We rent robot cells to university laboratories and training workshops, by the week or the month.
We need a six-axis robot arm with a three-fingered hand, on its own table, to run from our existing control cabinets.

1. Volume: 400 sets a year.
2. Payload: 6 kg at the tool flange, hand included, with its centre up to 150 mm ahead of the flange and 100 mm off its axis.
3. Reach: at least 1,400 mm from the base's vertical axis to the wrist centre, on every side, with no dead sector.
4. Speed: at least 135°/s on the three main axes and 220°/s on the wrist axes. Repeatability ±0.2 mm.
5. Tool face to ISO 9409-1-40-4-M6, so that customers can fit their own tools.
6. Each finger bends at three joints and holds 2.5 N continuously at its stretched tip.
7. Customers make programming mistakes. A runaway at full speed and load must not break the arm or its gears. If power fails, the arm must hold itself and its load.
8. A damaged wrist must be exchangeable at the customer's site, and the arm must find its zeros there without a measuring room.
9. The robot is to be IP54. The hand and its electronics may be open.
10. The cabinet gives a 560 V link and 24 V for brakes. Its cables end in one size 24 B power connector and one 16 B data connector. The hand has a separate 12 V supply.
11. Without the cabinet, a set weighs at most 420 kg. The table, feet included, fits within 1,400 × 1,000 mm, and the robot stands on it 750 to 950 mm above the floor. Floors are concrete, with M12 anchors.
12. Build cost: at most €26,000 a set, without the cabinet.
13. The maker is a machine builder with its own machining, welding and assembly. It can call on foundries, forges, moulders, extruders, sheet-metal and gear shops, and electronics assemblers.

## Design

**What the load asks of each axis**

1. *Link lengths.* The shoulder stands 300 mm out from the base axis. The link arm is 650 long, and the forearm runs 155 across and 600 along. Reach is 300 + 650 + √(155² + 600²) = 1,570 mm. At 1,400 the arm is therefore still bent; a straight arm loses one direction of motion.

2. *Torques.* My mass estimates are 18 kg for the link arm, 33 for the forearm with its motors, and 7 for the wrist. Stretched level, A2 carries 9.81 × (18 × 0.3 + 33 × 0.7 + 7 × 1.2 + 6 × 1.54) = 450 N m.

| Axis | Weight to hold | Rated / peak |
|---|---|---|
| A1 | none, it is vertical | 625 / 1,880 N m |
| A2 | 450 N m | 625 / 1,880 |
| A3 | 9.81 × (33 × 0.05 + 7 × 0.58 + 6 × 0.87) = 107 | 167 / 412 |
| A4, A5 | 6 × 9.81 × 0.288 = 17 | 34 / 74, 21 / 44 |
| A6 | 6 × 9.81 × 0.1 = 5.9 | 7 / 23 |

3. *Two motor sizes for six axes.* Most of six tailored motors would be smaller, but the cost aim favours shared parts. A1 to A3 use a 6.5 N m motor, A4 to A6 one of 1.4 N m. On A2, 6.5 × 121 × 0.8 gives 629 N m. At A1's 152°/s such a motor turns at 3,065 rpm, below its 3,500.

4. *Reducers.* A1 and A2 each have a 121:1 cycloidal unit of the same size; A3 has a smaller one of 81:1. Their main bearings carry the next link from one side, so no second shoulder bearing is needed. The wrist uses hollow strain wave units, because shafts must pass through the first.

5. *Elbow drive.* A rod from a motor at the shoulder would lighten the link arm, but a parallelogram reaches its dead point within half a turn. A3 turns 280°, so its motor sits on the elbow.

6. *Link arm section.* It is a hollow A356 casting with 8 mm walls. Near the upper cable window it is about 114 × 135 mm, and A2's peak gives 1,880 N m / 129 cm³ = 15 MPa. The A1 stop is harsher: 38 kN × 0.212 m = 8,056 N m. If all of it bent the windowed section sideways, its 107 cm³ would see 75 MPa; sand-cast A356-T6 yields at about 165. Notch stress and twist at the window have still to be worked out.

**Three drives through a slim wrist**

7. *Motors behind the elbow.* The kits and brakes of three motors weigh 3 × 1.33 = 4 kg. At the wrist, 1.27 m out, they would load A2 with 50 N m, and an 80 mm square motor would not fit beside the gears. They stand in a row behind the elbow and drive three concentric shafts: tubes of 22.2 and 17.5 mm and a bar of 7.9.

8. *Belts in the fork.* The A6 reducer input turns at 5,500 rpm. A 30:18 belt lets the long bar run at 3,300. I estimate its whirling speed at 7,300 rpm, so a bow grows by 1/(1 − (3,300/7,300)²) = 1.26. Without the step it would more than double. Two bearings in O-ringed carriers steady the bar. A 40:24 belt slows A5's motor and mitre gears likewise.

**When a program goes wrong**

9. *More than one turn.* A fixed stop cannot allow A1's ±185°. A lug on the column instead pushes a steel block along a track, up to 16° either side of its middle, where it meets a buffer.

10. *Buffers.* About 100 kg m² at 2.65 rad/s brings 350 J into the A1 stop. A 40 × 60 polyurethane buffer should take 400 J at about 38 kN. A2, A3 and A5 have buffers of their own, one degree beyond their travel.

11. *Iron base.* The base does not swing, so its weight costs no motor torque. Ductile iron suits its deep cored shape and is cheaper than aluminium. The pedestal wall is 18 mm at its foot, with a 20 mm fillet; I estimate the highest stress in a stop at 170 MPa. Ductile iron yields at about 250; brittle grey iron would leave too little for a shock. The model says only "cast iron" and must name the ductile grade.

12. *Brakes* close without power. On A2, 9 N m × 121 = 1,089 N m holds the 450. On A3, 9 × 81 = 729 holds 107; the wrist's weakest, 2 × 30 = 60, holds 17.

**Table and floor**

13. A2's peak of 1,880 N m exceeds the 365 × 9.81 × 0.423 = 1,515 N m that the set's weight can resist sideways. The table must be anchored, with two M12 in each foot. Its top is 12.7 mm plate on 63.5 mm square tube, with two cross tubes under the robot. A 20 mm top would add 51 kg and could break the mass limit.

**The hand and the cables**

14. *Fingers.* Nine equal bought actuators, joined by bent brackets, make three fingers. From first joint to tip is 135 mm, so 0.5 N m gives 3.7 N, or about 3.2 N after the finger's own weight. A force sensor sits between flange and palm.

15. *Hand electronics* ride on the forearm in a clear acrylic box, so that fuses can be seen. Ribbons and a 12 V lead run outside the arm, and the hand can be removed without opening it.

16. *Robot harness.* Two conduits loop round the pedestal. One serves A1 and A2. The other hangs in a 550 mm bow at the shoulder, passes through the link arm and serves the other four motors. Split seals grip every lead singly. The open hollows have drain holes, and apart from an earth lug their electrical parts are sealed.

**How the pieces are made**

- Base: sand-cast ductile iron. Column, link arm, forearm, fork, swivel and connector box: sand-cast A356. At 400 a year, six sets of die-casting tools would not pay. Walls have draft, and seats carry machining stock.
- Motor housings: 6063 extrusion, sawn and bored; the outline must stay constant along its length.
- Shaft ends, tool flange and trailing stop: 42CrMo4, turned or milled. Long shafts start as straightened tube and bar.
- Pulleys: 7075, turned, with milled teeth.
- Flat covers, finger brackets and clear box: laser-cut sheet, bent only for the brackets.
- Motor caps and belt covers: moulded in PA6-GF30 and ABS, with draft and even walls.
- Table: sawn tube and laser-cut plate, welded; dowel holes are reamed afterwards.
- Bought: reducers, motor kits, brakes, resolvers, bearings, mitre gears, belts, buffers, seals, connectors, sensor and finger actuators.

**Assembly and exchange**

1. Weld and paint the table. Build the six motors on the bench.
2. Screw the large reducers to the column, then the base to the A1 output from below, and bolt the base to the table.
3. Fit the A1 and A2 motors, link arm and forearm with A3.
4. Slide in the finished wrist and tighten its sixteen M6 screws. Slide the A4 pulley onto its spline in the open belt case, then the motor plate with the A5 pulley in it, and fit the motors.
5. Fit harness, connectors and covers. Fill the oil and set the zeros.
6. Fit sensor, hand and clear box.

For an exchange the wrist pulls out forwards as one unit. Each axis has a gauge cartridge whose pin drops into a notch at zero.

**Check against the brief**

- Volume, 400: processes chosen for it.
- Payload, 6 kg at the stated offsets: met by calculation on every axis. A6 has the least spare, 1.1 N m; A5 has 4 N m, of which the swivel with its reducer, by my estimate 2 kg at 60 mm, takes 1.2.
- Reach: met for the robot itself, 1,570 mm, through 370°. Not yet with the hand on: half a turn at 190 mm radius takes up about 600 mm of its outside cables, and the model draws them without that slack. A loop must be added, then tested.
- Speed: met, 152°/s on A1 and A3, 135°/s on A2 and at least 250°/s on the wrist.
- Repeatability: to be tested.
- Tool face: met, with four M6 on a 40 mm circle, a 50 mm spigot, a 25 mm bore and a 6 mm pin hole.
- Finger force: met by calculation for the actuators drawn, about 3.2 N against 2.5; to be worked out again for self-locking ones.
- Runaway: missed until the arm has the monitor named here, and then to be tested. Two drives are capped by a setting that no customer's program can change: A2's at 135°/s and A5's at 250. At 152°/s I estimate that A2 would bring 280 J, all that its buffer takes, and no wider buffer fits between column and link arm. The fall while that buffer gives 22 mm, 135 mm out, brings 450 × 22/135 = 73 of the 280 J, so at 135°/s about 73 + 207 × (135/152)² = 236 J remain. At 357°/s the A5 reducer would see 90 of the 91 N m it can bear; at 250 it sees about 90 × 250/357 = 63 N m. No buffer helps where the arm strikes its own table, base or column. At the A3 stop the clear box passes the link arm by about 4 mm. A4 and A6 have no hard stops, so a runaway there can tear the hand's lead. A safety-rated monitor of the joint angles must cut the drives before the arm meets any of these or the wrist passes the hand's limits; its stopping distances and its link to the existing cabinets' stop circuit have to be worked out, and it will slow work near the table.
- Holding without power: met by calculation for the arm and a tool on its flange; missed for an object in the fingers, which have no brakes. The finger actuators must become self-locking ones of the same 0.5 N m; their size, weight, current and price have to be worked out.
- Wrist exchange and zeros: provided; to be tried on site. Refitting needs the belt case open.
- IP54: to be tested.
- Cabinet connections: met for voltages and connector sizes. The resolver board also needs 24 V through the data cable; the buyer must say whether the existing cabinets can give it there. Its data link with them is to be tested.
- Mass: not yet shown. I have 365 kg, but a link-by-link estimate gives 381, within a tenth of the 420. The sum must be settled piece by piece and the first set weighed.
- Table: met, 1,227 × 847 mm over the feet and 850 high.
- Cost: not costed, so the €26,000 is not shown; quotes must be gathered before release. Shared motors and reducers, the iron base and flat covers serve it.

With the hand and its box on, the controller must hold A5 to ±120°. With the hand's lead on, it must also hold A4 and A6 together to half a turn each way. Both limits come from cables that can be changed from outside. They stay open until the buyer has said whether they suit the customers' work.

**Runaway, lost grip and reach with the hand on: not yet cured**

The model that follows still lacks the monitor of the joint angles, the self-locking finger actuators, the loop in the hand's outside cables and the grade of the base's iron. All four hold up its release.

design.py (build123d, millimetres) builds the pieces and their assembly, and ends with product, the parts list, where each made piece names the folder of its shop programs. Its other words: bodies: what moves as one, the first standing still; joins: how the copies of a body hold; joints: a tree, each at 0 in the pose drawn; stops: copies that meet at the end of a range; couples: gears, screws, belts and cables; followers: pushed along until they touch; cables: drawn only; order: each copy with the way it comes from, and how far; show: about six seconds of the product at work; stands: false if it is held, hung or bolted down; mounted: what a wall, door or bench holds; pushed: stays until it is moved on; yearly: how many are made in a year; spec: the ratings, loads, sizes and flows of such a product; drives: what moves each axis; tools: tool points with their payload. Part 1 of 5:

FILE: design.py
import math
from bisect import bisect
from collections import defaultdict
from contextlib import contextmanager
from functools import cache
from itertools import accumulate
from types import SimpleNamespace as Sizes

from build123d import *


# ======================================================================== sizes
# Axes. Each link has x forward, y to its left and z up when the robot stands upright.
SHOULDER_OUT, SHOULDER_UP, LINK_L, ELBOW_UP, FOREARM_L, WRIST_L = 300, 675, 650, 155, 600, 120
POSE = {"A1": -10, "A2": -17, "A3": -176, "A4": 0, "A5": 12, "A6": -10}
TRAVEL = {"A1": (-185, 185), "A2": (-55, 115), "A3": (-210, 70), "A4": (-350, 350), "A5": (-130, 130), "A6": (-350, 350)}
SPEED = {"A1": 152, "A2": 135, "A3": 152, "A4": 250, "A5": 250, "A6": 660}  # the drives cap A2 and A5 at these, for the sake of A2's buffers and A5's reducer

# ISO metric threads: pitch, tap drill, clearance hole; ISO 4762 head diameter and key
PITCH = {2: 0.4, 3: 0.5, 4: 0.7, 5: 0.8, 6: 1, 8: 1.25, 10: 1.5, 12: 1.75, 20: 2.5}
CORE = {2: 1.6, 3: 2.5, 4: 3.3, 5: 4.2, 6: 5, 8: 6.8, 10: 8.5, 12: 10.2}
CLEAR = {2: 2.4, 3: 3.4, 4: 4.5, 5: 5.5, 6: 6.6, 8: 9, 10: 11, 12: 13.5, 20: 22}
COARSE = {4: 4.8, 5: 5.8}  # ISO 273 coarse, for the motors' tie screws
HEAD = {2: (3.8, 1.5), 3: (5.5, 2.5), 4: (7, 3), 5: (8.5, 4), 6: (10, 5), 8: (13, 6), 10: (16, 8), 12: (18, 10), 20: (30, 17)}
BUTTON = {3: (5.7, 1.65, 2), 4: (7.6, 2.2, 2.5), 5: (9.5, 2.75, 3), 6: (10.5, 3.3, 4)}  # ISO 7380 head diameter, height and key
SINK = {3: 6, 4: 8, 5: 10, 6: 11, 8: 15, 10: 18, 12: 22, 20: 36}  # counterbores and spot faces
RUN_ON = 3  # pitches that a tap drill goes past its thread
SLIP, SNUG = 0.04, 0.02  # off a pilot, and off one that centres a motor, its shaft or its reducer
BOND, EPOXY = 0.03, 0.12  # gaps on the diameter for retaining compound, and for a stator's epoxy
NIP, FLOAT = 0.01, 0.02  # interference of a bearing's ring, and play of one that slides or is bonded
MINIATURE = 10  # a bearing's ring under this bore is bonded: a press would take up its play
LEAD = 0.5  # lead-in chamfer
BREAK = 0.4  # off the cut edges that a hand meets, on pieces too large to tumble
DRAFT = 1.5
OVERRUN = 1  # degrees from the end of an axis's travel to its buffer
BLEND, BOSS_BLEND = 12, 3  # where the bodies of a casting meet, and at the foot of a boss
CENTRE = [(0, 0)]


def polar(r, angle):
    return (r * math.cos(math.radians(angle)), r * math.sin(math.radians(angle)))


def ring(pcd, count, first=0):
    return [polar(pcd / 2, first + k * 360 / count) for k in range(count)]


def corners(x, y, about=(0, 0)):
    return [(about[0] + i * x, about[1] + j * y) for i, j in ((1, 1), (-1, 1), (-1, -1), (1, -1))]


def facing(origin, way, x_dir=None):
    """A seat at origin that looks along one axis of its link."""
    normal = {"+x": (1, 0, 0), "-x": (-1, 0, 0), "+y": (0, 1, 0), "-y": (0, -1, 0), "+z": (0, 0, 1), "-z": (0, 0, -1)}[way]
    return Plane(origin, x_dir=x_dir or ((0, normal[0], 0) if way[1] == "x" else (1, 0, 0)), z_dir=normal)


# Table
TABLE = Sizes(w=780, front=-460, back=700, tube=63.5, wall=3.175, corner=6, top=12.7, inset=5, vent=5,
              h=850, low=100, bearers=(-170, 150), foot=130, foot_t=9.53, anchor=14, anchor_at=49)
LEG_L = TABLE.h - TABLE.top - TABLE.foot_t
SHORT_RAIL_L, LONG_RAIL_L = TABLE.w - 2 * TABLE.tube, TABLE.back - TABLE.front - 2 * TABLE.tube

# Ball bearings: bore, outside, width
BEARINGS = {"6205": (25, 52, 15), "6003": (17, 35, 10), "6002": (15, 32, 9), "6001": (12, 28, 8), "6906": (30, 47, 9),
            "6805": (25, 37, 7), "6802": (15, 24, 5), "6201": (12, 32, 10), "698": (8, 19, 6), "6810": (50, 65, 7), "MR128": (8, 12, 3.5), "MR117": (7, 11, 3)}
SLIDING = ("6205", "6002", "MR128", "MR117")  # outer rings that are not pressed in

# Cycloidal reducers. The case seats on z = 0, the output looks up, the motor's flange lies "gap" below
RV80 = Sizes(name="cycloidal reducer with main bearing and input gear, size 80, 121 to 1, 784 N m", od=222, ft=20, pcd=204, n=16, m=8, body=186,
             depth=48, outz=36, outd=150, opcd=100, on=8, om=12, thread=20, gap=100, ratio=121, grams=(7300, 5500, 330))
RV20 = Sizes(name="cycloidal reducer with main bearing and input gear, size 20, 81 to 1, 167 N m", od=145, ft=16, pcd=132, n=12, m=6, body=118,
             depth=36, outz=32, outd=90, opcd=64, on=6, om=10, thread=19, gap=87, ratio=81, grams=(2900, 1550, 290))
RECESS = 4  # an output's pilot in its link
ORING = Sizes(cord=3, groove=4, deep=2.5, at=-10)
FACE_RING = Sizes(bore=114, cord=1.78, groove=2.381, deep=1.4)  # AS568-047, between a main motor and its oil room
INPUT_GEAR = Sizes(sleeve=38, shank=20, reach=8, m=6, grip=28, thread=14)

# Strain wave reducers, hollow units
SW20 = Sizes(name="strain wave reducer, hollow unit 20, 80 to 1, 34 N m, bore 21", od=95, ft=8, pcd=84, n=12, body=74, depth=25.5, outz=19, length=51.5,
             bore=21, shaft=26, outd=62, opcd=46, on=8, om=4, ind=34, ipcd=27.5, ratio=80, grams=(938, 276, 120))
SW17 = Sizes(name="strain wave reducer, hollow unit 17, high-torque type, 50 to 1, 21 N m, bore 19", od=84, ft=7, pcd=74, n=12, body=64, depth=28.5, outz=20, length=56.5,
             bore=19, shaft=24, outd=54, opcd=40, on=12, om=3, ind=32, ipcd=25.5, ratio=50, grams=(680, 200, 120))
SW14 = Sizes(name="strain wave reducer, hollow unit 14, high-torque type, 50 to 1, 7 N m, bore 14", od=74, ft=7, pcd=64, n=8, body=54, depth=26, outz=19, length=52.5,
             bore=14, shaft=18, outd=45, opcd=34, on=8, om=3, ind=27, ipcd=20.5, ratio=50, grams=(483, 142, 74))
for unit in (SW20, SW17, SW14):
    unit.input = unit.outz + 1 - unit.length

# Servomotors. The flange seats on z = 0 and the shaft points up
MAIN = Sizes(side=130, corner=165, step=44, spigot=100, rise=3.5, pcd=145, m=8, hole=9, flange=20, housing=114, shield=16, ties=corners(36, 54), tie=5, tie_l=140,
             stator=115, gap=68, stack=(-86, -36), turns=9, room=111, front="6205", rear="6003", seal=(25, 40, 7), end=24, end_l=45, key=(8, 7, 32),
             collar=33, rotor=30, shrink=0.04, wave=(51.5, 42, 0.5, 2), wave_free=3.5, clip=(16.2, 2.3, 3.8), sockets=-113,
             brake=80, brake_l=26, brake_gap=0.2, hub=20, hub_key=(6, 6, 14), shim=(20, 28), brake_pcd=68, brake_m=5, brake_screw=20,
             motor="frameless servomotor kit 115 x 50, 560 V, 6.5 N m, 3500 rpm, with thermistor", brake_name="permanent-magnet brake 9 N m, 24 V 18 W",
             grams=(2900, 1050, 620, 190))
SMALL = Sizes(side=80, corner=102, step=26, spigot=70, rise=3, pcd=90, m=5, hole=6.6, flange=12, housing=90, shield=16, ties=corners(21, 34), tie=4, tie_l=115,
              stator=70, gap=40, stack=(-62, -26), turns=7, room=67, front="6002", rear="6001", seal=None, end=14, end_l=40, key=(5, 5, 25),
              collar=20, rotor=18, shrink=0.025, wave=(31.6, 26, 0.35, 1.5), wave_free=3, clip=(11.5, 1.8, 3.3), sockets=-86,
              brake=55, brake_l=20, brake_gap=0.15, hub=14, hub_key=(5, 5, 10), shim=(14, 20), brake_pcd=46, brake_m=3, brake_screw=20,
              motor="frameless servomotor kit 70 x 36, 560 V, 1.4 N m, 6000 rpm, with thermistor", brake_name="permanent-magnet brake 2 N m, 24 V 11 W",
              grams=(780, 260, 230, 60))
REGISTER, ARMATURE_L, SOCKET_Y = 3, 10, 13
COIL_AIR = 3.5  # between the end windings and the housing; they stand 4 from the flange
SHIM = 0.5  # picked in steps of 0.05 to set a brake's gap or a mitre's backlash
CIRCLIP = Sizes(t=1, slot=1.1, gap=3.3, lug=3.4, hole=1.7)  # DIN 471; a motor's "clip" is the groove, the ring's width and the lugs' height
GUARD = Sizes(play=0.2, wall=1.4, lap=8, l=15)  # a tube on the brake's yoke, which keeps the leads off the armature
for motor in (MAIN, SMALL):
    motor.back = -motor.flange - motor.housing
    motor.tail = motor.back - motor.shield
    motor.front_at = -motor.flange - REGISTER  # this bearing slides against the wave washer
    motor.rear_at = motor.back + REGISTER - BEARINGS[motor.rear][2]  # this one locates the rotor: the brake's yoke shuts it in, and a circlip holds it on the shaft
    motor.wave_at = motor.front_at + BEARINGS[motor.front][2]
    motor.mounts = ring(motor.pcd, 4, 45)
    motor.brake_spots = ring(motor.brake_pcd, 3, 60)
    motor.earth = [(0, (motor.room + motor.brake) / 4)]
RESOLVER = Sizes(d=37, rim=6, body=32, gap=24, bore=10, l=16, sunk=4)  # size 15
CLEAT = Sizes(heel=5.2, lip=8, t=1.5, nip=0.2, spots=ring(42.5, 3))  # three bear on the resolver's rim, so that it can be turned to the magnets
CAP = Sizes(d=72, flange=3, dome=56, h=17, wall=2, spots=ring(64, 3))
LEAD_WAY = Sizes(r=23, d=5, end=16, thermistor=3)  # in the shield: from under the cap, and from the winding, to the resolver's socket
LOCK_WASHERS = {3: (3.1, 5.6, 1), 6: (6.1, 9.9, 1.6)}  # DIN 7980: bore, outside, thickness
POWER = Sizes(thread=16, pitch=1.5, af=19, collar=4, d=15, h=16, plug=21, reach=34, axis=25)  # M17 round connector
SIGNAL = Sizes(thread=10, pitch=1, af=13, collar=3, d=11, h=13, plug=15, reach=30, axis=21)  # M12 round connector

# Base
BASE = Sizes(h=398, r=191, wall=10, floor=34, foot=30, ear=30, bolts=ring(424, 3), back=235, toe=6, half=88,
             pedestal=100, pedestal_wall=18, pedestal_blend=20, deck=20, deck_hole=74, dowels=[(0, 140), (0, -140)], dowel=12, pad=100, relief=0.5, roof=22, back_wall=14, taper=1.1)
FRAME_EARTH = Sizes(m=8, l=10, at=(-200, 300), washer=(8.4, 16, 1.6))
DISC = Sizes(r=190, z=402, t=12, slope=7)
A1_SEAT = facing((0, 0, 362), "-z")
DECK = facing((0, 0, A1_SEAT.origin.Z - RV80.outz + RECESS), "+z")
ROOF = facing((0, 0, BASE.h), "+z")
REAR = facing((-BASE.back, 0, 0), "-x")
COVER = Sizes(w=160, h=108, t=1.9, z=339, screws=corners(70, 42, (0, 339)), window=(116, 66))
BOX = Sizes(w=164, h=244, depth=97, z=158, wall=6, lid=3.04, screws=corners(72, 112), side=56,
            floor=8, feet=corners(58, 92), hole=(96, 56), hole_y=-62, earth=-92, gasket=3, spacer=(5.3, 8, 2))
BREATHER = Sizes(m=12, pitch=1.5, l=8, af=17, h=6, bore=5, side=(-90, 26), under=80)  # one low on the box's right side; one drains it from below
HAN24 = Sizes(size="24 B", flange=140, screws=130, cut=108, hood=120, y=22, poles="6 x 4 power and 12 brake contacts, 500 V 16 A")
HAN16 = Sizes(size="16 B", flange=113, screws=103, cut=82, hood=93.5, y=46, poles="40 signal contacts")
HAN = Sizes(w=43, screws=32, cut=35, h=29, hood=76)
BOARD_T, STANDOFF = 1.6, 10
RESOLVER_BOARD = Sizes(w=110, h=100, y=30, holes=corners(50, 45))

# Column
A1_MOTOR = facing((0, 0, A1_SEAT.origin.Z + RV80.gap), "+z")
A2_SEAT = facing((SHOULDER_OUT, -55, SHOULDER_UP), "-y")
A2_MOTOR = facing((SHOULDER_OUT, A2_SEAT.origin.Y + RV80.gap, SHOULDER_UP), "+y")
UPRIGHT = [(87, 408, 0), (87, 610, 150), (112, 715, 150), (178, 822, 110), (300, 848, 130), (428, 770, 130), (428, 626, 100), (300, 500, 300), (180, 425, 0), (180, 408, 0)]  # x, z, radius
COLUMN = Sizes(tub=[(-42, 0), (0, 0), (0, 32)], tub_r=118, tub_top=535, wall=9, edge=10, plug=(222, 481), plug_d=25, hose=(10, -148), hose_d=46, slant=45, lug=(150, 562),
               slot=30, hub=114, seat=84, room=88, plate=18, blind=8, floor=6, web=12, branch=(130, 88), branch_d=40)
POCKETS = [[(142, 450), (176, 450), (208, 470), (208, 540), (142, 540)], [(240, 490), (286, 519), (306, 540), (240, 540)],
           [(110, 574), (214, 574), (174, 640), (113, 640)], [(120, 672), (168, 672), (200, 772), (180, 780), (136, 710)],
           [(230, 782), (268, 798), (272, 818), (222, 806)], [(328, 798), (362, 785), (328, 808)]]  # between the ribs of the left side
GAUGE = Sizes(m=8, pitch=1, thread=14, cap=12, head=14, room=16, guide=12.5, pin=8, pin_l=14, a1=181, a2=135, a3=90)
GAUGE.long = RV80.gap - GAUGE.thread + GAUGE.head  # A2's cartridge reaches through the upright, so that its cap stands free beside the motor
OIL = Sizes(m=18, pitch=1.5, l=10, key=8, r=76, boss=34)  # DIN 906
OIL.a1, OIL.a2 = [(-OIL.r, 0)], [(-OIL.r, 0), (0, OIL.r)]  # A1 is filled from above; A2 has a level plug and a drain
# A1 has a level plug in the column's left wall, and drains from the middle of its reducer's output, by a hose that falls all the way to a plug in the base's left flank
OIL_DRAIN = Sizes(level=(90, 431), at=(-200, BASE.floor + 26), wall=22, hose=12, bend=50, way=24)
UNION = Sizes(thread=12, af=22, h=8, ferrule=16, l=30, bore=7)  # taper thread
# Water leaves the tub, the base's trough and the link arm's hub by holes at their floors, at these angles
WEEP = Sizes(d=8, above=0.5, tub=(70, 110), trough=(45, 90), hub=(45, 120), hub_at=-50)

# Hard stops. A buffer d x h stands on a cast abutment, and a lug strikes it square on its end at radius r. "lug", "nose", "block" and "travel" are degrees each way.
# At full speed, reach and load A1 carries 350 J, A2 236 J with its fall, A3 65 J and A5 5 J; crushed by 40 %, the buffers take 400, 280, 90 and 17 J at 38, 29, 15 and 6 kN.
# They are long enough to brake the motors too: at any load the reducers then pass at most 1,900, 1,100, 670 and 63 N m, of the 3,920, 3,920, 835 and 91 that they bear in a shock
A1_STOP = Sizes(d=40, h=60, m=10, stud=10, r=212, lug=6, z=377, reach=216, lug_z=(403, 427), wall=36)
A2_STOP = Sizes(d=35, h=55, m=10, stud=10, r=135, lug=9, y=-72.5, face=-58, top=-89, abutment=[(111, 51), (157, 51), (157, 76), (98, 132), (86, 120)])  # out along the lug's face, and back from it
A3_STOP = Sizes(d=25, h=36, m=8, stud=10, r=108, lug=9, y=-72, face=-86, top=-57, web=25)
# A1 turns more than once round: its lug first pushes a trailing stop along a track, which lies "at" degrees from the base's front
TRACK = Sizes(at=25, w=40, depth=48, floor=14, outer=255, block=9, nose=4, nose_to=423, play=0.2, keeper=12.7, keeper_half=47, keeper_corner=2, lap=14)
TRACK.travel = TRAVEL["A1"][1] + OVERRUN - 180 + A1_STOP.lug + TRACK.nose
TRACK.screws = [polar(TRACK.outer - 13, side * angle) for angle in (6, 18, 43) for side in (1, -1)]
TRACK_TOP = Plane(ROOF.location * Rot(0, 0, TRACK.at))
# Where the lug's face meets each buffer, and whether it comes counter-clockwise (1)
A1_STOP.ends = [(way * (TRACK.travel + TRACK.block), way) for way in (1, -1)]
A2_STOP.ends = [(90 - end + way * (OVERRUN + A2_STOP.lug), way) for end, way in zip(TRAVEL["A2"], (1, -1))]
A3_STOP.lug_at = -sum(TRAVEL["A3"]) / 2
A3_STOP.ends = [(A3_STOP.lug_at + end - 90 + way * (OVERRUN + A3_STOP.lug), way) for end, way in zip(TRAVEL["A3"], (-1, 1))]

# Link arm: rows along z of (z, y0, y1, -x, x, fullness, parting)
A3_SEAT = facing((0, -42, 0), "-y")
HUB_IN = facing((0, A2_SEAT.origin.Y - RV80.outz + RECESS, 0), "+y")
HUB_OUT = facing((0, -190, 0), "-y")
BOSS_IN = facing((0, A3_SEAT.origin.Y - RV20.outz + RECESS, LINK_L), "+y")
BOSS_OUT = facing((0, -148, LINK_L), "-y")
HUB_WASHER, BOSS_WASHER = (13, 24, 2.5), (10.5, 20, 2)  # ISO 7089 M12 and M10, hardened
LINK_ROWS = [(0, -178, -94, -84, 84, 5, 0), (40, -184, -93, -78, 78, 5, 0), (100, -238, -92, -70, 70, 6, 0), (200, -243, -91, -65, 65, 7, 0), (410, -246, -90, -60, 60, 7, 0),
             (470, -230, -90, -57, 57, 6, 0), (555, -178, -89, -52, 52, 5, 0), (650, -141, -88, -44, 44, 4, 0)]
LINK = Sizes(hub=95, edge=14, crown=3, boss=52, scoop=160, hose_d=46, sink=21, sink_d=21, cover=154, cover_t=3.04, cover_screws=ring(144, 4, 45),
             clamps=[(68, -205, 200), (64, -205, 380)], wall=8, floor=24, mouth=132, floor_to=170, room_to=592, relief=(40, 56), windows=[(-194, 60, 135), (-175, 440, 525)], tooling=corners(10, 188, (0, -292)), earth=(22, 0))
HUB_FLOOR = facing((0, HUB_IN.origin.Y - LINK.floor, 0), "-y")

# Arm: rows of the tube along x (x, z0, z1, -y, y, ...) and of the neck along z (z, x0, x1, -y, y, ...)
A3_MOTOR = facing((0, A3_SEAT.origin.Y + RV20.gap, 0), "+y")
ROOT = Sizes(length=36, d=100, flange=126, ft=12, pcd=113, n=16, spigot=86, rise=4)
A4_OUT = -150
A4_SEAT = facing((A4_OUT - SW20.outz, 0, 0), "+x")
NOSE = facing((FOREARM_L + A4_SEAT.origin.X - ROOT.length, 0, ELBOW_UP), "+x")
TUBE_ROWS = [(-112, 100, 211, -45, 45, 3.2, 0), (0, 98, 212, -50, 50, 3, 0), (130, 98, 211, -53, 53, 2.6, 0), (280, 102, 208, -53, 53, 2.1, 0), (380, 103, 207, -52, 52, 2, 0)]
NECK_ROWS = [(10, -60, 60, -35, 35, 4, 0), (60, -78, 78, -35, 35, 4, 0), (105, -94, 122, -35, 35, 4, 0), (160, -98, 175, -35, 35, 4, 0)]
ARM = Sizes(drum=147, ear=(-58, -100), ear_d=44, ear_y=-38, ear_hole=13, gauge_at=130, gauge_y=-20,
            wall=8, flange=20, case_front=-105, case_floor=-120, case_back=-150, case_r=50, case_wall=11, pads=corners(25, 28, (330, ELBOW_UP)), pad_d=20, pad_y=-66)
CASE = facing((ARM.case_back, 0, ELBOW_UP), "-x")
CONDUIT = Sizes(main=34.5, branch=25, sleeve=38.5, pad=(162, 92), pad_d=22, reach=28, end=50)  # bores of 29 and 20, half filled; P-clip pad under the tube: x, z
POWER_D, SIGNAL_D, EARTH_D = 8, 6, 5
# Each end of a conduit is capped by a seal that grips every lead in a hole of its own, a motor's power lead beside its resolver lead
SEAL = Sizes(wall=3, lap=16, proud=4, room=6, t=10, squeeze=1.2, leads={CONDUIT.main: ring(23, 8), CONDUIT.branch: ring(13, 4)})
CLINCH = Sizes(hole=8.7, shank=8.75, grip=2.2, d=11.1, h=4.1, at=[(CONDUIT.reach, 0)])  # an M6 nut in the hub cover, for the clip on the A2 axis
HOLDER = Sizes(l=56, w=22, h=34, sink=12, screws=[(4, 19), (4, -19)], rebate=14, gauge=27)  # the A3 cartridge looks in toward the axis, its cap outward
POST = Sizes(d=10, l=42, r=80, foot=-15, ear=9, ear_root=(0, 30, 34), ear_from=(-22, -2))  # carries the A3 notch, on an ear of the link arm's boss

# Belt drives, HTD 5M
BELT = Sizes(pitch=5, teeth=60, a5_teeth=70, a6_teeth=61, w=9, land=0.57, back=1.17, tooth=[(0.55, 1.93), (1.15, 1.5), (1.45, 0.8), (1.58, 0.2), (1.95, 0)])
PULLEY = Sizes(teeth=24, large=30, small=18, groove=3.175, deep=2.2, tip=0.45, face=10.5, rim=2.5, ft=1.5, cap=1.52)  # large drives small on A6, so that its long shaft runs slowly
STEP_UP = Sizes(teeth=40, flange=66, hole=15, holes=ring(38, 6))  # drives the A5 reducer, so that motor and shaft run slowly and carry little energy into a stop
BELT_C = (BELT.teeth - PULLEY.teeth) * BELT.pitch / 2
MOTOR_SLIDE = 0.8  # the A4 and A5 motors shift this far each way to tighten their belts
HATCH = Sizes(w=38, l=182, t=1.52, screws=[(0, 85), (0, 0), (0, -85)], window=(20, 66), windows=[(-3, 43), (-3, -43)])  # through these, those belts are led on and plucked
HATCH_SEAT = facing((ARM.case_back + HATCH.w / 2 + 1, ARM.case_r, ELBOW_UP), "+y")
IDLER = Sizes(bearing="6201", left=(-41, 25), right=(-47, 23), throw=2.5, collar=16, flats=13, foot=4.75, spacer=(4.3, 8, 4))  # on an eccentric, which takes up 3 mm of a cheek belt's length
RETAINER = Sizes(washer=(4.3, 12, 1), lap=1.5, spot=70)  # ISO 7093 M4 washers lap a bearing's outer ring
PLATE = Sizes(t=12, r=50, screws=[*corners(43.5, BELT_C), *corners(43.5, 0)[:2], (0, BELT_C + 44), (0, -BELT_C - 44)], spacer=55, spacer_d=99)
REAR_PULLEYS = {"A4": -27, "A5": -14}  # inner end of the teeth, from the case's rim
SPLINE = Sizes(module=0.5, A4=46, A5=28, A6=16, relief=11)
COUPLING = Sizes(d=24, l=42, spline=14, keyway=24, runout=6)

# Wrist, from its centre
FORK = Sizes(r=50, back=-130, back_r=12, back_half=42, left=68, right=-47, gap=38, boss=22.5, gear_r=25, plug=(14, 27), collar=(62, 26), flange=92, ft=12, land=(54, 30, 2), pilot=62, room=(42, 29), floor=-12,
             screws=[polar(39, a) for a in (65, 90, 115, 245, 270, 295)], cover=[polar(45.6, 50), (-67, 38.5), (-120, 31), (-120, -31), (-67, -38.5), polar(45.6, -50)])
LEFT, RIGHT = facing((0, FORK.left, 0), "+y"), facing((0, FORK.right, 0), "-y")
FORK_BACK = facing((FORK.back, 0, 0), "-x")
CROSS = (-BELT_C, 0)
SWIVEL = Sizes(r=34, neck=(45, 25), pad=54, left=20, right=-27, nose=64, flats=66, room=14, screws=[polar(SW17.opcd / 2, a) for a in (60, 90, 120, 150, 210, 240, 270, 300)])
A5_SEAT = facing((0, SWIVEL.left + SW17.outz, 0), "-y")
TRUNNION = Sizes(d=50, l=20, spigot=30, rise=9, sink=11, screws=[polar(SW17.opcd / 2, a) for a in (60, 120, 240, 300)])
CARTRIDGE = Sizes(flange=62, ft=5, d=42, screws=ring(52, 4, 45))
TOOL = Sizes(d=50, t=17, bore=25, deep=6, screws=ring(40, 4, 22.5), pin=[polar(20, 67.5)], pin_d=6, sink=9)  # ISO 9409-1-40-4-M6; 7 of its spigot stand free of the A6 gauge
A6_SEAT = facing((WRIST_L - TOOL.t - SW14.outz, 0, 0), "+x")
BIG_MITRE = Sizes(module=1.25, teeth=28, face=6, toe=18, back=29, hub=28, bore=15, flat=0.5, shim=18)
SMALL_MITRE = Sizes(module=1, teeth=20, face=4.3, toe=7.2, back=18, hub=15, bore=8, flat=0.6, shim=10)
GREASE = Sizes(m=8, pitch=1, l=8, key=4)  # DIN 906: each gear room has one plug to fill by and one that lets the old grease out
BELT_COVER = Sizes(h=24, wall=2.5, r=48, edge=7, seat=4, notch=8)
# Two tubes and a bar, each bought straightened to 0.2 over its length. The bar runs to 3,300 rpm in two steadies; it and the tube round it would whirl at 7,300
TUBES, TUBE_WALL, TUBE_LEAD = {"A4": 22.225, "A5": 17.462, "A6": 7.938}, {"A4": 1.6, "A5": 1.6}, 0.3
STEADY = Sizes(bearing="MR117", apart=220, d=13.9, l=14, bore=9.5, ring=12, cord=1.5, groove=2, grooves=(5.5, 10.5))  # a bearing in a carrier, which two O-rings centre and hold in the A5 tube
SHAFT_END = Sizes(A4=22, A5=14.5, A6=7, l=18, collar=4, sleeve=26, socket=11, bores={"A4": 19, "A5": 10.2}, free=3)  # turned ends, set on with retaining compound: the diameters that they fit on or in
A4_FLANGE = Sizes(d=36, t=8, seat=21.3, neck=30)
A5_STOP = Sizes(d=16, h=18, m=5, stud=6, r=35, boss=21, y=(-13, 6))  # two buffers on the fork's gear housing meet the swivel's flanks, which have 9 degrees to run on
A4_HOLDER = Sizes(angle=-45, seat=49, t=12.7, tail=10, head=14, gauge=28, screws=[(-18, 0), (-7, 0)])  # along the forearm from the root's face
A5_GAUGE = Sizes(at=[(39, 0)], boss=16, sunk=9)  # under the right belt cover
A6_HOLDER = Sizes(w=34, h=22, seat=39, gauge=16, sink=4, turn=180 / SW14.n)  # on two of the reducer's screws

# Hand
SENSOR = Sizes(d=80, h=30, floor=7, pilot=24, screws=ring(64, 4, 45))
PALM = Sizes(d=124, h=42, back=96, wall=10, floor=7, plate=3.04, screws=ring(114, 6), lead=16, wire=-16, wire_hole=6)
ACTUATOR = Sizes(r=10, w=23, l=26, hub=14, across=26, screws=4, pins=7, pin=2, port=8, lead=3, bend=11)
BRACKET = Sizes(t=1.52, w=18, reach=20)
FINGERS = {"first": (38, 25, 0, (3, 0, 5)), "second": (38, -25, 0, (8, -6, -25)), "thumb": (-42, 0, 180, (4, 0, 0))}  # x, y, turn, joint angles
FINGER_TRAVEL = (-80, 20)
TIP = Sizes(d=18, h=18)
CLEAR_BOX = Sizes(l=185, w=125, h=40, t=4, x=355, z=171, posts=corners(83, 53))  # its rear end stays clear of the link arm while an A3 buffer gives
HAND_BOARD = Sizes(w=160, h=94, x=5, holes=corners(75, 42))  # ahead of the box's middle, which leaves room for the ribbons' plugs


# ======================================================================== features
UP = (Align.CENTER, Align.CENTER, Align.MIN)


def boss(plane, d, z0, z1, spots=CENTRE, mode=Mode.ADD, d1=None):
    """Round bosses on a seat, from z0 to z1."""
    with Locations(plane):
        with Locations(*[(x, y, z0) for x, y in spots]):
            if d1:
                Cone(d / 2, d1 / 2, z1 - z0, align=UP, mode=mode)
            else:
                Cylinder(d / 2, z1 - z0, align=UP, mode=mode)


def drafted(d, length, angle=DRAFT):
    return d - 2 * length * math.tan(math.radians(angle))


def bore(plane, d, depth, spots=CENTRE, top=0, lead=0):
    """Holes down from a seat, with a lead-in if they take a fit."""
    boss(plane, d, top - depth, top, spots, Mode.SUBTRACT)
    if lead:
        boss(plane, d, top - lead, top, spots, Mode.SUBTRACT, d + 2 * lead)


def tapped(plane, m, depth, spots, top=0, through=False):
    bore(plane, m, depth, spots, top)
    if not through:
        bore(plane, CORE[m], depth + RUN_ON * PITCH[m], spots, top)


def counterbored(plane, m, depth, sink, spots, top=0):
    bore(plane, CLEAR[m], depth, spots, top)
    bore(plane, SINK[m], sink, spots, top)


def contour(steps, sign, lead=LEAD):
    """The (radius, z) corners of turned steps (d, z0, z1), outside (1) or inside (-1), each proud edge chamfered."""
    points = []
    for k, (d, z0, z1) in enumerate(steps):
        for z, other, way in ((z0, k - 1, 1), (z1, k + 1, -1)):
            proud = sign * (d - steps[other][0]) / 2 if 0 <= other < len(steps) else 9
            edge = min(lead, round(proud / 3, 1), round((z1 - z0) / 4, 1)) if d and proud > 0.5 else 0
            points += [(d / 2 - sign * edge, z), (d / 2, z + way * edge)][::way] if edge else [(d / 2, z)]
    return points


def turned(steps, lead=LEAD):
    """The body of a turned piece about z, from its outside and inside steps."""
    outside, inside = steps
    inside = inside or [(0, outside[0][1], outside[-1][2])]
    points = contour(outside, 1, lead) + contour(inside, -1, lead)[::-1]
    revolve(Plane.XZ * Face(Wire.make_polygon([(r, z, 0) for r, z in points])), Axis.Z)


def rounded_outline(points):
    """A face through corners (x, y, radius)."""
    with BuildSketch() as outline:
        Polygon(*[p[:2] for p in points], align=None)
        for x, y, r in points:
            if r:
                fillet(outline.vertices().sort_by_distance((x, y, 0))[0], r)
    return outline.sketch


def wraps(circles):
    """For a band round circles (x, y, r), given counter-clockwise: the angle at which it comes onto each, and how far it lies round it. A negative r presses on its back."""
    normals = [math.degrees(math.atan2(b[1] - a[1], b[0] - a[0]) - math.acos((a[2] - b[2]) / math.dist(a[:2], b[:2]))) for a, b in zip(circles, circles[1:] + circles[:1])]
    return [(normals[k - 1], (normals[k] - normals[k - 1]) % math.copysign(360, c[2])) for k, c in enumerate(circles)]


def wrapped(circles):
    """The face inside such a band."""
    on = lambda c, angle: Vector(c[0], c[1]) + Vector(*polar(c[2], angle))
    edges = []
    for c, after, (come, wrap) in zip(circles, circles[1:] + circles[:1], wraps(circles)):
        edges += [Edge.make_three_point_arc(on(c, come), on(c, come + wrap / 2), on(c, come + wrap)), Edge.make_line(on(c, come + wrap), on(after, come + wrap))]
    return Face(Wire(edges))


def radial(r, angle, z=0):
    """A seat on a round face about z; its x lies along that axis."""
    return Plane((*polar(r, angle), z), x_dir=(0, 0, 1), z_dir=(*polar(1, angle), 0))


def shaft_seat(code):
    return BEARINGS[code][0] + (NIP if BEARINGS[code][0] > MINIATURE else -FLOAT)


def housing_seat(code):
    return BEARINGS[code][1] + (FLOAT if code in SLIDING else -NIP)


def retainer_spots(code):
    return ring(BEARINGS[code][1] + RETAINER.washer[1] - 2 * RETAINER.lap, 2)


def keyseat(d, key, z, depth=None):
    """DIN 6885 seat on the +x side of a shaft, about z."""
    w, h, length = key
    extrude(facing((d / 2 - (depth or 0.6 * h), 0, z), "+x", (0, 0, 1)) * wrapped([((length - w) / 2, 0, w / 2), ((w - length) / 2, 0, w / 2)]), h, mode=Mode.SUBTRACT)


def keyway_to(d, key):
    return d / 2 + 0.4 * key[1] + 0.2


def keyway(d, key):
    Box(keyway_to(d, key), key[0], 400, align=(Align.MIN, Align.CENTER, Align.CENTER), mode=Mode.SUBTRACT)


def flat(d, depth, z0, z1):
    with Locations((d / 2 - depth, 0, z0)):
        Box(d, d, z1 - z0, align=(Align.MIN, Align.CENTER, Align.MIN), mode=Mode.SUBTRACT)


def half_tooth(module, teeth, r):
    """Half the angle of a 20 degree involute tooth at radius r, in radians."""
    involute = lambda a: math.tan(a) - a
    base = module * teeth / 2 * math.cos(math.radians(20))
    return math.pi / 2 / teeth + involute(math.radians(20)) - involute(math.acos(min(base / r, 1)))


def spline_outline(teeth, play=0):
    """Corners of a toothed shaft's section, a tooth on +x; with play, of the hub that slides on it."""
    m = SPLINE.module
    radii = [m * (teeth / 2 + k) for k in ((-0.8, 0, 1.25) if play else (-1.25, 0, 1))]
    flank = [(r, math.degrees(half_tooth(m, teeth, r) + play / r)) for r in radii]
    return [polar(r, k * 360 / teeth + a) for k in range(teeth) for r, a in [(r, -a) for r, a in flank] + flank[::-1]]


def spline_d(axis, inside=False):
    return round(SPLINE.module * (getattr(SPLINE, axis) + (-1.6 if inside else 2)), 2)


def spline_relief(axis, z):
    """Room for the hob to run out: diameter, from, to."""
    return spline_d(axis) - 4.6 * SPLINE.module, z, z + SPLINE.relief


def spline_shaft(axis, z0, z1):
    for inner, start, end in ((Wire.make_polygon(spline_outline(getattr(SPLINE, axis))), z0, z1), (Wire.make_circle(spline_relief(axis, z1)[0] / 2), z1, z1 + SPLINE.relief)):
        extrude(Plane.XY.offset(start) * Face(Wire.make_circle(20), [inner]), end - start, (0, 0, 1), mode=Mode.SUBTRACT)


def spline_hub(axis, z0, z1):
    extrude(Plane.XY.offset(z0) * Face(Wire.make_polygon(spline_outline(getattr(SPLINE, axis), SLIP))), z1 - z0, (0, 0, 1), mode=Mode.SUBTRACT)


def section(x, y0, y1, z0, z1, n, mid, slope):
    """The outline across X at x: y0 to y1 wide at height mid, z0 to z1 high. n: 2 an ellipse, 6 nearly square. Both halves lean in from mid by slope, the draft."""
    y, half, edges = (y0 + y1) / 2, (y1 - y0) / 2, []
    for high in (z1 - mid, z0 - mid):
        lean = min(slope * abs(high), 0.6 * half)
        turns = [k * math.pi / 400 for k in range(401)]
        rise = [abs(math.sin(t)) ** (2 / n) if 0 < k < 400 else 0 for k, t in enumerate(turns)]
        fine = [Vector(x, y + (half - lean * r) * math.copysign(abs(math.cos(t)) ** (2 / n), math.cos(t)), mid + high * r) for t, r in zip(turns, rise)]
        run = [0, *accumulate((b - a).length for a, b in zip(fine, fine[1:]))]
        spots = [(bisect(run, s := run[-1] * k / 12) - 1, s) for k in range(1, 12)]
        points = [fine[0], *(fine[i] + (fine[i + 1] - fine[i]) * ((s - run[i]) / (run[i + 1] - run[i])) for i, s in spots), fine[-1]]
        ways = [Vector(0, -lean, way * high).normalized() * (run[-1] / 12) for way in (1, -1)]
        edges.append(Edge.make_spline(points, ways, parameters=list(range(13)), scale=False))
    return Wire(edges)


def even(rows):
    """Rows at even steps, on curves that pass through the given ones and never overshoot them."""
    steps = [math.hypot(b[0] - a[0], max(abs(v - u) for u, v in zip(a[1:5], b[1:5]))) for a, b in zip(rows, rows[1:])]
    rates = [[(v - u) / h for u, v in zip(a, b)] for a, b, h in zip(rows, rows[1:], steps)]
    slopes = [rates[0], *([2 * p * q / (p + q) if p * q > 0 else 0 for p, q in zip(a, b)] for a, b in zip(rates, rates[1:])), rates[-1]]
    out, count = [], min(max(round(sum(steps) / 25), 10), 30)
    for i in range(count):
        s, k = i * sum(steps) / (count - 1), 0
        while k < len(steps) - 1 and s > steps[k]:
            s, k = s - steps[k], k + 1
        t, h = s / steps[k], steps[k]
        out.append([(1 + 2 * t) * (1 - t) ** 2 * a + t * (1 - t) ** 2 * h * p + t * t * (3 - 2 * t) * b + t * t * (t - 1) * h * q for a, b, p, q in zip(rows[k], rows[k + 1], slopes[k], slopes[k + 1])])
    return out


def sculpted(rows, at, wall=0):
    """A smooth solid along the X of a plane, through rows (x, y0, y1, z0, z1, n, mid); with wall, the room inside it."""
    if wall:
        near = [(rows[max(k - 1, 0)], rows[min(k + 1, len(rows) - 1)]) for k in range(len(rows))]
        rows = [(r[0], *(r[i] + wall * math.hypot(1, (b[i] - a[i]) / (b[0] - a[0])) * (1 if i % 2 else -1) for i in range(1, 5)), *r[5:]) for r, (a, b) in zip(rows, near)]
    return Solid.make_loft([at * section(*r, math.tan(math.radians(DRAFT))) for r in even(rows)])


def both_ways(face, plane, up, down, edge=0):
    """A prism that narrows with draft to each side of its parting plane, its far edges rounded."""
    halves = []
    for amount in (up, -down):
        half = extrude(plane * face, abs(amount), plane.z_dir * math.copysign(1, amount), taper=DRAFT, mode=Mode.PRIVATE).solid()
        far = half.faces().sort_by(Axis(plane.origin, plane.z_dir))[-1 if amount > 0 else 0]
        halves.append(half.fillet(edge, far.edges()) if edge else half)
    return halves


def ridged(solid, seat, height, pull):
    """Gives a face that lies along the pull its draft: it falls away to both sides from a ridge on the parting."""
    for way in (1, -1):
        solid = solid.split(Plane(seat.offset(height).origin, z_dir=seat.z_dir + Vector(pull) * way * math.tan(math.radians(DRAFT))), Keep.BOTTOM)
    return solid


def disc(d, at=(0, 0)):
    return Face(Wire.make_circle(d / 2, Plane((*at, 0))))


def sector(r0, r1, half_angle):
    """A piece of a ring, about +x."""
    inner, outer = ([Vector(*polar(r, k * half_angle)) for k in (-1, 0, 1)] for r in (r0, r1))
    return Face(Wire([Edge.make_three_point_arc(*outer), Edge.make_line(outer[2], inner[2]), Edge.make_three_point_arc(*inner[::-1]), Edge.make_line(inner[0], outer[0])]))


def oblong(w, h, r, at=(0, 0)):
    return wrapped([(x, y, r) for x, y in corners(w / 2 - r, h / 2 - r, at)])


def buffer_seats(stop, plane, level):
    """The faces of a stop's two abutments, looking toward the lug."""
    return [Plane(plane.location * Rot(0, 0, angle) * Pos(stop.r, way * stop.h, level) * Rot(way * 90, 0, 0)) for angle, way in stop.ends]


def buffer_bays(stop, length):
    """Milled up to each abutment: a flat seat, and room for the buffer to swell."""
    return [Rot(0, 0, angle) * oblong(2 * stop.d, length, 8, (stop.r + stop.d / 2 - 8, way * (stop.h - length / 2))) for angle, way in stop.ends]


def lug_outline(stop, at):
    """Its two struck faces are radial."""
    near, far = stop.r - stop.d / 2, stop.r + stop.d / 2 + 1
    return rounded_outline([(*polar(r, at + angle), 0) for r, angle in ((near - 2, 0), (near, -stop.lug), (far, -stop.lug), (far, 0), (far, stop.lug), (near, stop.lug))]).face()


# ======================================================================== base
A1_BUFFERS = buffer_seats(A1_STOP, TRACK_TOP, A1_STOP.z - BASE.h)
A1_BAYS = buffer_bays(A1_STOP, A1_STOP.h + A1_STOP.stud + 1)


def base_flank(side, x, z):
    """A seat on the left (1) or right (-1) wall of the base's rear bay."""
    return Plane(Pos(x, side * (BASE.half + 4 - z * math.tan(math.radians(BASE.taper))), z) * Rot(side * (BASE.taper - 90), 0, 0))


DRAIN_PORT, EARTH_PORT = base_flank(1, *OIL_DRAIN.at), base_flank(-1, *FRAME_EARTH.at)
TROUGH_WEEPS = [radial(BASE.r, angle, BASE.floor + WEEP.above + WEEP.d / 2) for angle in WEEP.trough]


def track_housing(stock):
    low = TRACK.depth + TRACK.floor
    with BuildPart() as housing:
        extrude(TRACK_TOP.offset(-low) * sector(BASE.pedestal, TRACK.outer, 60), low + stock, (0, 0, 1))
        for seat in A1_BUFFERS:
            split(bisect_by=seat.offset(-A1_STOP.wall))
    return housing.part


@cache
def base_form(stock=0):
    housing = track_housing(stock)
    with BuildPart() as form:
        extrude(disc(2 * BASE.r), BASE.h + stock, taper=BASE.taper)
        extrude(oblong(160, 2 * BASE.half + 8, 12, (80 - BASE.back - 10, 0)), BASE.h + stock, taper=BASE.taper)
        fillet(form.edges(Select.NEW).filter_by(lambda edge: edge.bounding_box().size.Z > BASE.foot), BLEND)
        extrude(wrapped([(x, y, BASE.ear) for x, y in BASE.bolts]), BASE.foot, taper=3)
        fillet(form.edges(Select.NEW).filter_by_position(Axis.Z, 1, BASE.h), BOSS_BLEND)
        add(housing)
        fillet(form.edges(Select.NEW).filter_by(lambda edge: edge.center().Z < BASE.h - 1), BLEND)
    return form.part


@cache
def base_rooms():
    """The trough that the harness loops in, and the hollow under the pedestal"""
    with BuildPart() as trough:
        extrude(Plane.XY.offset(BASE.floor) * disc(2 * (BASE.r - BASE.wall)), BASE.h, taper=BASE.taper)
        extrude(Plane.XY.offset(BASE.floor) * oblong(100, 2 * (BASE.half - BASE.wall) + 6, 10, (50 - BASE.back + BASE.back_wall, 0)), BASE.h - BASE.roof - BASE.floor, taper=BASE.taper)
        extrude(disc(2 * BASE.pedestal), DECK.origin.Z, taper=2, mode=Mode.SUBTRACT)
        fillet(trough.edges().group_by(Axis.Z)[0].filter_by(GeomType.CIRCLE).filter_by(lambda edge: edge.is_closed), BASE.pedestal_blend)
        boss(DRAIN_PORT, OIL.boss, -OIL_DRAIN.wall, 0, mode=Mode.SUBTRACT)
    with BuildPart() as hollow:
        extrude(disc(2 * (BASE.pedestal - BASE.pedestal_wall)), DECK.origin.Z - RECESS - BASE.deck, taper=BASE.taper)
        fillet(hollow.edges().group_by(Axis.Z)[-1], 8)
        boss(DECK, BASE.deck_hole, -40, 0)
        boss(facing((0, 0, OIL_DRAIN.at[1]), "-x"), OIL_DRAIN.way, 0, BASE.pedestal + 2)
    return trough.part, hollow.part


def base_windows():
    return [oblong(*COVER.window, 12, (0, COVER.z)), oblong(*BOX.hole, 12, (0, BOX.z + BOX.hole_y))]


BOX_FEET = [(x, BOX.z + y) for x, y in BOX.feet]
NOTCH_A1 = [(-GAUGE.a1, 0)]


def make_base():
    with BuildPart() as base:
        add(base_form())
        add(base_rooms(), mode=Mode.SUBTRACT)
        split(bisect_by=REAR.offset(BASE.toe), keep=Keep.BOTTOM)
        extrude(REAR * Pos(0, BASE.foot + BASE.h / 2) * Face.make_rect(2 * BASE.r, BASE.h), BASE.toe, mode=Mode.SUBTRACT)
        bore(DECK, RV80.outd, RECESS, lead=LEAD)
        bore(DECK, CLEAR[RV80.om], 40, ring(RV80.opcd, RV80.on))
        counterbored(Plane.XY, 20, BASE.foot, 2, BASE.bolts, top=BASE.foot)
        bore(facing((0, 0, BASE.relief), "-z"), BASE.dowel, BASE.floor, BASE.dowels, lead=1)
        with BuildSketch():  # three pads are left, so that the base cannot rock on a plate that is not flat
            Circle(2 * BASE.r)
            with Locations(*BASE.bolts):
                Circle(BASE.pad / 2, mode=Mode.SUBTRACT)
        extrude(amount=BASE.relief, mode=Mode.SUBTRACT)
        for outline in (sector(A1_STOP.r - TRACK.w / 2, A1_STOP.r + TRACK.w / 2, TRACK.travel + TRACK.block), *A1_BAYS):
            extrude(TRACK_TOP * outline, TRACK.depth, (0, 0, -1), mode=Mode.SUBTRACT)
        tapped(TRACK_TOP, 10, 20, TRACK.screws)
        for seat in A1_BUFFERS:
            tapped(seat, A1_STOP.m, A1_STOP.wall, CENTRE, through=True)
        bore(ROOF, GAUGE.pin, GAUGE.pin_l - 1, NOTCH_A1)
        for window in base_windows():
            extrude(REAR * window, -BASE.back_wall - 8, mode=Mode.SUBTRACT)
        tapped(REAR, 6, BASE.back_wall, COVER.screws + BOX_FEET)
        bore(DRAIN_PORT, OIL.m, OIL_DRAIN.wall)
        tapped(EARTH_PORT, FRAME_EARTH.m, BASE.wall + 2, CENTRE, through=True)
        for seat in TROUGH_WEEPS:
            bore(seat, WEEP.d, BASE.wall + 2)
    return base.part


def box_mouth():
    with BuildSketch() as mouth:
        add(oblong(BOX.w - 2 * BOX.wall - 4, BOX.h - 2 * BOX.wall, 4))
        add([oblong(32, 32, 8, (x + math.copysign(8, x), y + math.copysign(8, y))) for x, y in BOX.screws], mode=Mode.SUBTRACT)
    return mouth.sketch.face()


@cache
def box_form():
    """Outside and room of the connector box, which widen toward its mouth."""
    mouth = box_mouth()
    with BuildPart() as form:
        extrude(Plane.XY.offset(BOX.depth) * oblong(BOX.w + 3, BOX.h, 10), -BOX.depth, taper=BASE.taper)
    with BuildPart() as room:
        extrude(Plane.XY.offset(BOX.depth) * mouth, BOX.floor - BOX.depth, taper=DRAFT)
    return form.part, room.part


def box_side(sign):
    """The machined side that a plug stands on: the box's right (1) or left (-1)."""
    return Plane((sign * (BOX.w / 2 - 2), 0, BOX.side), x_dir=(0, 1, 0), z_dir=(sign, 0, 0))


def han_spots(han):
    return corners(han.screws / 2, HAN.screws / 2, (han.y, 0))


def han_cutout(han):
    return oblong(han.cut, HAN.cut, 5, (han.y, 0))


BOX_PLUGS = ((-1, HAN24), (1, HAN16))
BOARD_POSTS = [(x, y + RESOLVER_BOARD.y) for x, y in RESOLVER_BOARD.holes]
BOX_UNDERSIDE = Plane(Pos(0, -BOX.h / 2, BOX.depth) * Rot(90 + BASE.taper, 0, 0) * Pos(0, BREATHER.under - BOX.depth))
BOX_BREATHERS = [Plane(box_side(1).location * Pos(*BREATHER.side)), BOX_UNDERSIDE]


def make_connector_box():
    form, room = box_form()
    with BuildPart() as box:
        add(form)
        add(room, mode=Mode.SUBTRACT)
        extrude(oblong(*BOX.hole, 12, (0, BOX.hole_y)), BOX.floor, mode=Mode.SUBTRACT)
        bore(Plane.XY, CLEAR[6], BOX.floor, BOX.feet, top=BOX.floor)
        tapped(Plane.XY, 3, BOX.floor, BOARD_POSTS, top=BOX.floor, through=True)
        tapped(Plane.XY, 5, 12, BOX.screws, top=BOX.depth)
        for sign, han in BOX_PLUGS:
            split(bisect_by=box_side(sign), keep=Keep.BOTTOM)
            extrude(box_side(sign) * han_cutout(han), -12, mode=Mode.SUBTRACT)
            tapped(box_side(sign), 4, 12, han_spots(han), through=True)
        tapped(box_side(-1), 6, 12, [(BOX.earth, 0)], through=True)
        for seat in BOX_BREATHERS:
            bore(seat, BREATHER.m, 12)
    return box.part


# ======================================================================== column
A1_GAUGE, A2_GAUGE = facing((0, 0, DISC.z + DISC.t), "+z"), [(0, GAUGE.a2)]
BUSH_SEAT = 4  # wider than its hole
DISC_HOLES = [(COLUMN.branch_d, COLUMN.branch_d + BUSH_SEAT, COLUMN.branch), (GAUGE.m, GAUGE.room, NOTCH_A1[0])]  # hole, spot face, place
SEAT_PAD = 2  # machined seats stand this far out of the cast faces


def tub_wall(corner, angle, z):
    return Plane(Pos(*COLUMN.tub[corner]) * radial(COLUMN.tub_r, angle, z).location)


TUB_PLUG, A1_LEVEL = tub_wall(0, *COLUMN.plug), tub_wall(2, *OIL_DRAIN.level)
TUB_WEEPS = [tub_wall(2, angle, A1_MOTOR.origin.Z - COLUMN.floor + WEEP.above + WEEP.d / 2) for angle in WEEP.tub]


def conduit_slot(d=COLUMN.hose_d, at=(0, 0)):
    """The main conduit passes the disc aslant, leaning toward the shoulder."""
    return wrapped([(at[0] + way * COLUMN.slot / 2, at[1], d / 2) for way in (1, -1)])


def tub_outline(inset=0):
    return wrapped([(x, y, COLUMN.tub_r - inset) for x, y in COLUMN.tub])


@cache
def upright():
    return both_ways(rounded_outline(UPRIGHT).face(), Plane.XZ, -A2_SEAT.origin.Y - SEAT_PAD, A2_MOTOR.origin.Y - SEAT_PAD, COLUMN.edge)


A2_BUFFERS = buffer_seats(A2_STOP, A2_SEAT, A2_SEAT.origin.Y - A2_STOP.y)
A2_BAYS = buffer_bays(A2_STOP, 29)

def a2_abutments():
    """Wedges that grow out of the upright and slope away behind their buffers."""
    wedges, out = [], A2_SEAT.z_dir
    for (angle, way), seat in zip(A2_STOP.ends, A2_BUFFERS):
        outline = Rot(0, 0, angle) * rounded_outline([(u, way * v, 4) for u, v in A2_STOP.abutment][::way]).face()
        wedge = extrude(A2_SEAT.offset(A2_SEAT.origin.Y) * outline, -A2_STOP.top, out, taper=DRAFT, mode=Mode.PRIVATE).solid()
        wedges.append(wedge.split(Plane(seat.offset(-18).origin + out * (A2_STOP.y - A2_STOP.top), z_dir=out - seat.z_dir / 2), Keep.BOTTOM))
    return wedges


def rib_pockets(prints=0):
    """With prints, the cores that form them."""
    mouths = [Plane.XZ.offset(SEAT_PAD - A2_MOTOR.origin.Y) * wrapped([(x, z, 10) for x, z in pocket]) for pocket in POCKETS]
    pockets = [extrude(mouth, RV80.gap - COLUMN.web - SEAT_PAD, (0, -1, 0), taper=2, mode=Mode.PRIVATE).solid() for mouth in mouths]
    return ([pocket.fillet(5, pocket.faces().sort_by(Axis.Y)[0].edges()) for pocket in pockets]
            + [extrude(mouth, prints, (0, 1, 0), taper=2, mode=Mode.PRIVATE) for mouth in mouths if prints])


@cache
def column_form(stock=0):
    top = DISC.z + DISC.t
    with BuildPart() as form:
        with BuildSketch(Plane.XZ) as plate:
            Polygon((0, A1_SEAT.origin.Z), (COLUMN.hub, A1_SEAT.origin.Z), (COLUMN.hub, DISC.z - DISC.slope), (DISC.r, DISC.z), (DISC.r, top), (COLUMN.hub - 4, top + DISC.slope), (0, top + DISC.slope), align=None)
            fillet(plate.vertices().filter_by(lambda v: v.X > COLUMN.hub - 1 and v.Y > A1_SEAT.origin.Z + 1), 4)
        revolve(axis=Axis.Z)
        extrude(Plane.XY.offset(top - 2) * tub_outline(), COLUMN.tub_top - top + 2)
        fillet(form.edges(Select.NEW), BOSS_BLEND)
        add(upright())
        extrude(Pos(0, 0, A1_STOP.lug_z[0]) * Rot(0, 0, TRACK.at + 180) * sector(COLUMN.tub_r, A1_STOP.reach, A1_STOP.lug), A1_STOP.lug_z[1] - A1_STOP.lug_z[0], (0, 0, 1))
        add(a2_abutments())
        for seat, d, spots in ((A2_SEAT, RV80.od + 6, CENTRE), (A2_MOTOR, 2 * COLUMN.room + 4, CENTRE)):
            deep = abs(seat.origin.Y)
            boss(seat, drafted(d, -deep), -deep, stock, spots, d1=drafted(d, stock))
        add(rib_pockets(), mode=Mode.SUBTRACT)
        with Locations(Pos(*COLUMN.tub[0], COLUMN.tub_top - 1) * Rot(0, 0, COLUMN.lug[0]) * Pos(COLUMN.tub_r - 10, 0)):  # lug that the tool lines are tied to
            add(extrude(oblong(12, 52, 4), COLUMN.lug[1] - COLUMN.tub_top, mode=Mode.PRIVATE))
    return form.part


MOTOR_THREAD = 17


def screw_bosses(motor_seat):
    """They stand into an oil room and keep the motor's tapped holes blind."""
    boss(motor_seat, 34, -COLUMN.plate - COLUMN.blind, 0, MAIN.mounts, Mode.SUBTRACT)


@cache
def column_rooms(stock=0):
    """The tub round the A1 motor, and the oil rooms of A1 and A2"""
    seat = A1_MOTOR.origin.Z
    with BuildPart() as tub:
        extrude(Plane.XY.offset(seat - COLUMN.floor) * tub_outline(COLUMN.wall), COLUMN.tub_top - seat + COLUMN.floor)
        fillet(tub.edges().group_by(Axis.Z)[0], 4)
        boss(A1_MOTOR, 2 * COLUMN.seat, -COLUMN.floor, stock, mode=Mode.SUBTRACT)
        boss(A1_MOTOR, OIL.boss, -COLUMN.floor, 0, OIL.a1, Mode.SUBTRACT)
        add(upright(), mode=Mode.SUBTRACT)
    with BuildPart() as low:
        extrude(Plane.XY.offset(DISC.z + DISC.t + 2) * tub_outline(COLUMN.wall + 2), seat - COLUMN.plate - DISC.z - DISC.t - 2)
        fillet(low.edges().filter_by(Plane.XY), 5)
        boss(A1_SEAT, 2 * COLUMN.room, -60, 0)
        screw_bosses(A1_MOTOR)
    with BuildPart() as high:
        boss(A2_SEAT, 2 * COLUMN.room, COLUMN.plate - RV80.gap, stock, d1=drafted(2 * COLUMN.room, COLUMN.plate - RV80.gap - stock))
        fillet(high.edges().sort_by(Axis.Y)[-1], 5)
        screw_bosses(A2_MOTOR)
    return tub.part, low.part, high.part


def reducer_seat(seat, rv, motor_seat, plate):
    """Bore and threads for a reducer's case, and the bore for its motor on the far side."""
    bore(seat, rv.body, rv.depth + 2, lead=1)
    tapped(seat, rv.m, 2 * rv.m + 4, ring(rv.pcd, rv.n, 180 / rv.n))
    bore(motor_seat, MAIN.spigot, plate, lead=LEAD)


def make_column():
    with BuildPart() as column:
        add(column_form())
        add(column_rooms(), mode=Mode.SUBTRACT)
        for seat, motor_seat, plugs in ((A1_SEAT, A1_MOTOR, OIL.a1), (A2_SEAT, A2_MOTOR, OIL.a2)):
            reducer_seat(seat, RV80, motor_seat, COLUMN.plate)
            tapped(motor_seat, MAIN.m, MOTOR_THREAD, MAIN.mounts)
            bore(motor_seat, OIL.m, COLUMN.plate + 6, plugs)
        for bay, seat in zip(A2_BAYS, A2_BUFFERS):
            extrude(A2_SEAT * bay, A2_STOP.d, A2_SEAT.z_dir, mode=Mode.SUBTRACT)
            tapped(seat, A2_STOP.m, A2_STOP.stud + 2, CENTRE)
        bore(A2_SEAT, GAUGE.m, RV80.gap, A2_GAUGE)
        bore(A2_SEAT, GAUGE.guide, RV80.gap, A2_GAUGE, top=-GAUGE.thread)
        for d, sink, spot in DISC_HOLES:
            bore(A1_GAUGE, d, DISC.t + DISC.slope, [spot])
            bore(A1_GAUGE, sink, DISC.slope, [spot], top=DISC.slope)
        extrude(A1_GAUGE * conduit_slot(at=COLUMN.hose), DISC.t + DISC.slope, (0, 0, -1), mode=Mode.SUBTRACT)
        extrude(A1_GAUGE * conduit_slot(COLUMN.hose_d + BUSH_SEAT, COLUMN.hose), DISC.slope, (0, 0, 1), mode=Mode.SUBTRACT)
        bore(TUB_PLUG, COLUMN.plug_d, COLUMN.wall + 3)
        bore(A1_LEVEL, OIL.m, COLUMN.wall + 7)
        for seat in TUB_WEEPS:
            bore(seat, WEEP.d, COLUMN.wall + 5)
    return column.part


# ======================================================================== link arm
ALONG_LINK = Plane((0, 0, 0), x_dir=(0, 0, 1), z_dir=(-1, 0, 0))
A3_BLOCK = facing((0, A3_STOP.top, LINK_L), "+y")
A3_BUFFERS = buffer_seats(A3_STOP, A3_BLOCK, A3_STOP.y - A3_STOP.top)
LINK_CLAMPS = [facing(spot, "+x") for spot in LINK.clamps]
NOTCH_A2, NOTCH_A3 = [(0, -GAUGE.a2)], [polar(POST.r, ARM.gauge_at - 90)]
HUB_WEEPS = [Plane(HUB_IN.location * radial(LINK.hub, angle, WEEP.hub_at).location) for angle in WEEP.hub]
HUB_L, BOSS_L = HUB_IN.origin.Y - HUB_OUT.origin.Y, BOSS_IN.origin.Y - BOSS_OUT.origin.Y
LUG_FACE = A2_STOP.face - HUB_IN.origin.Y
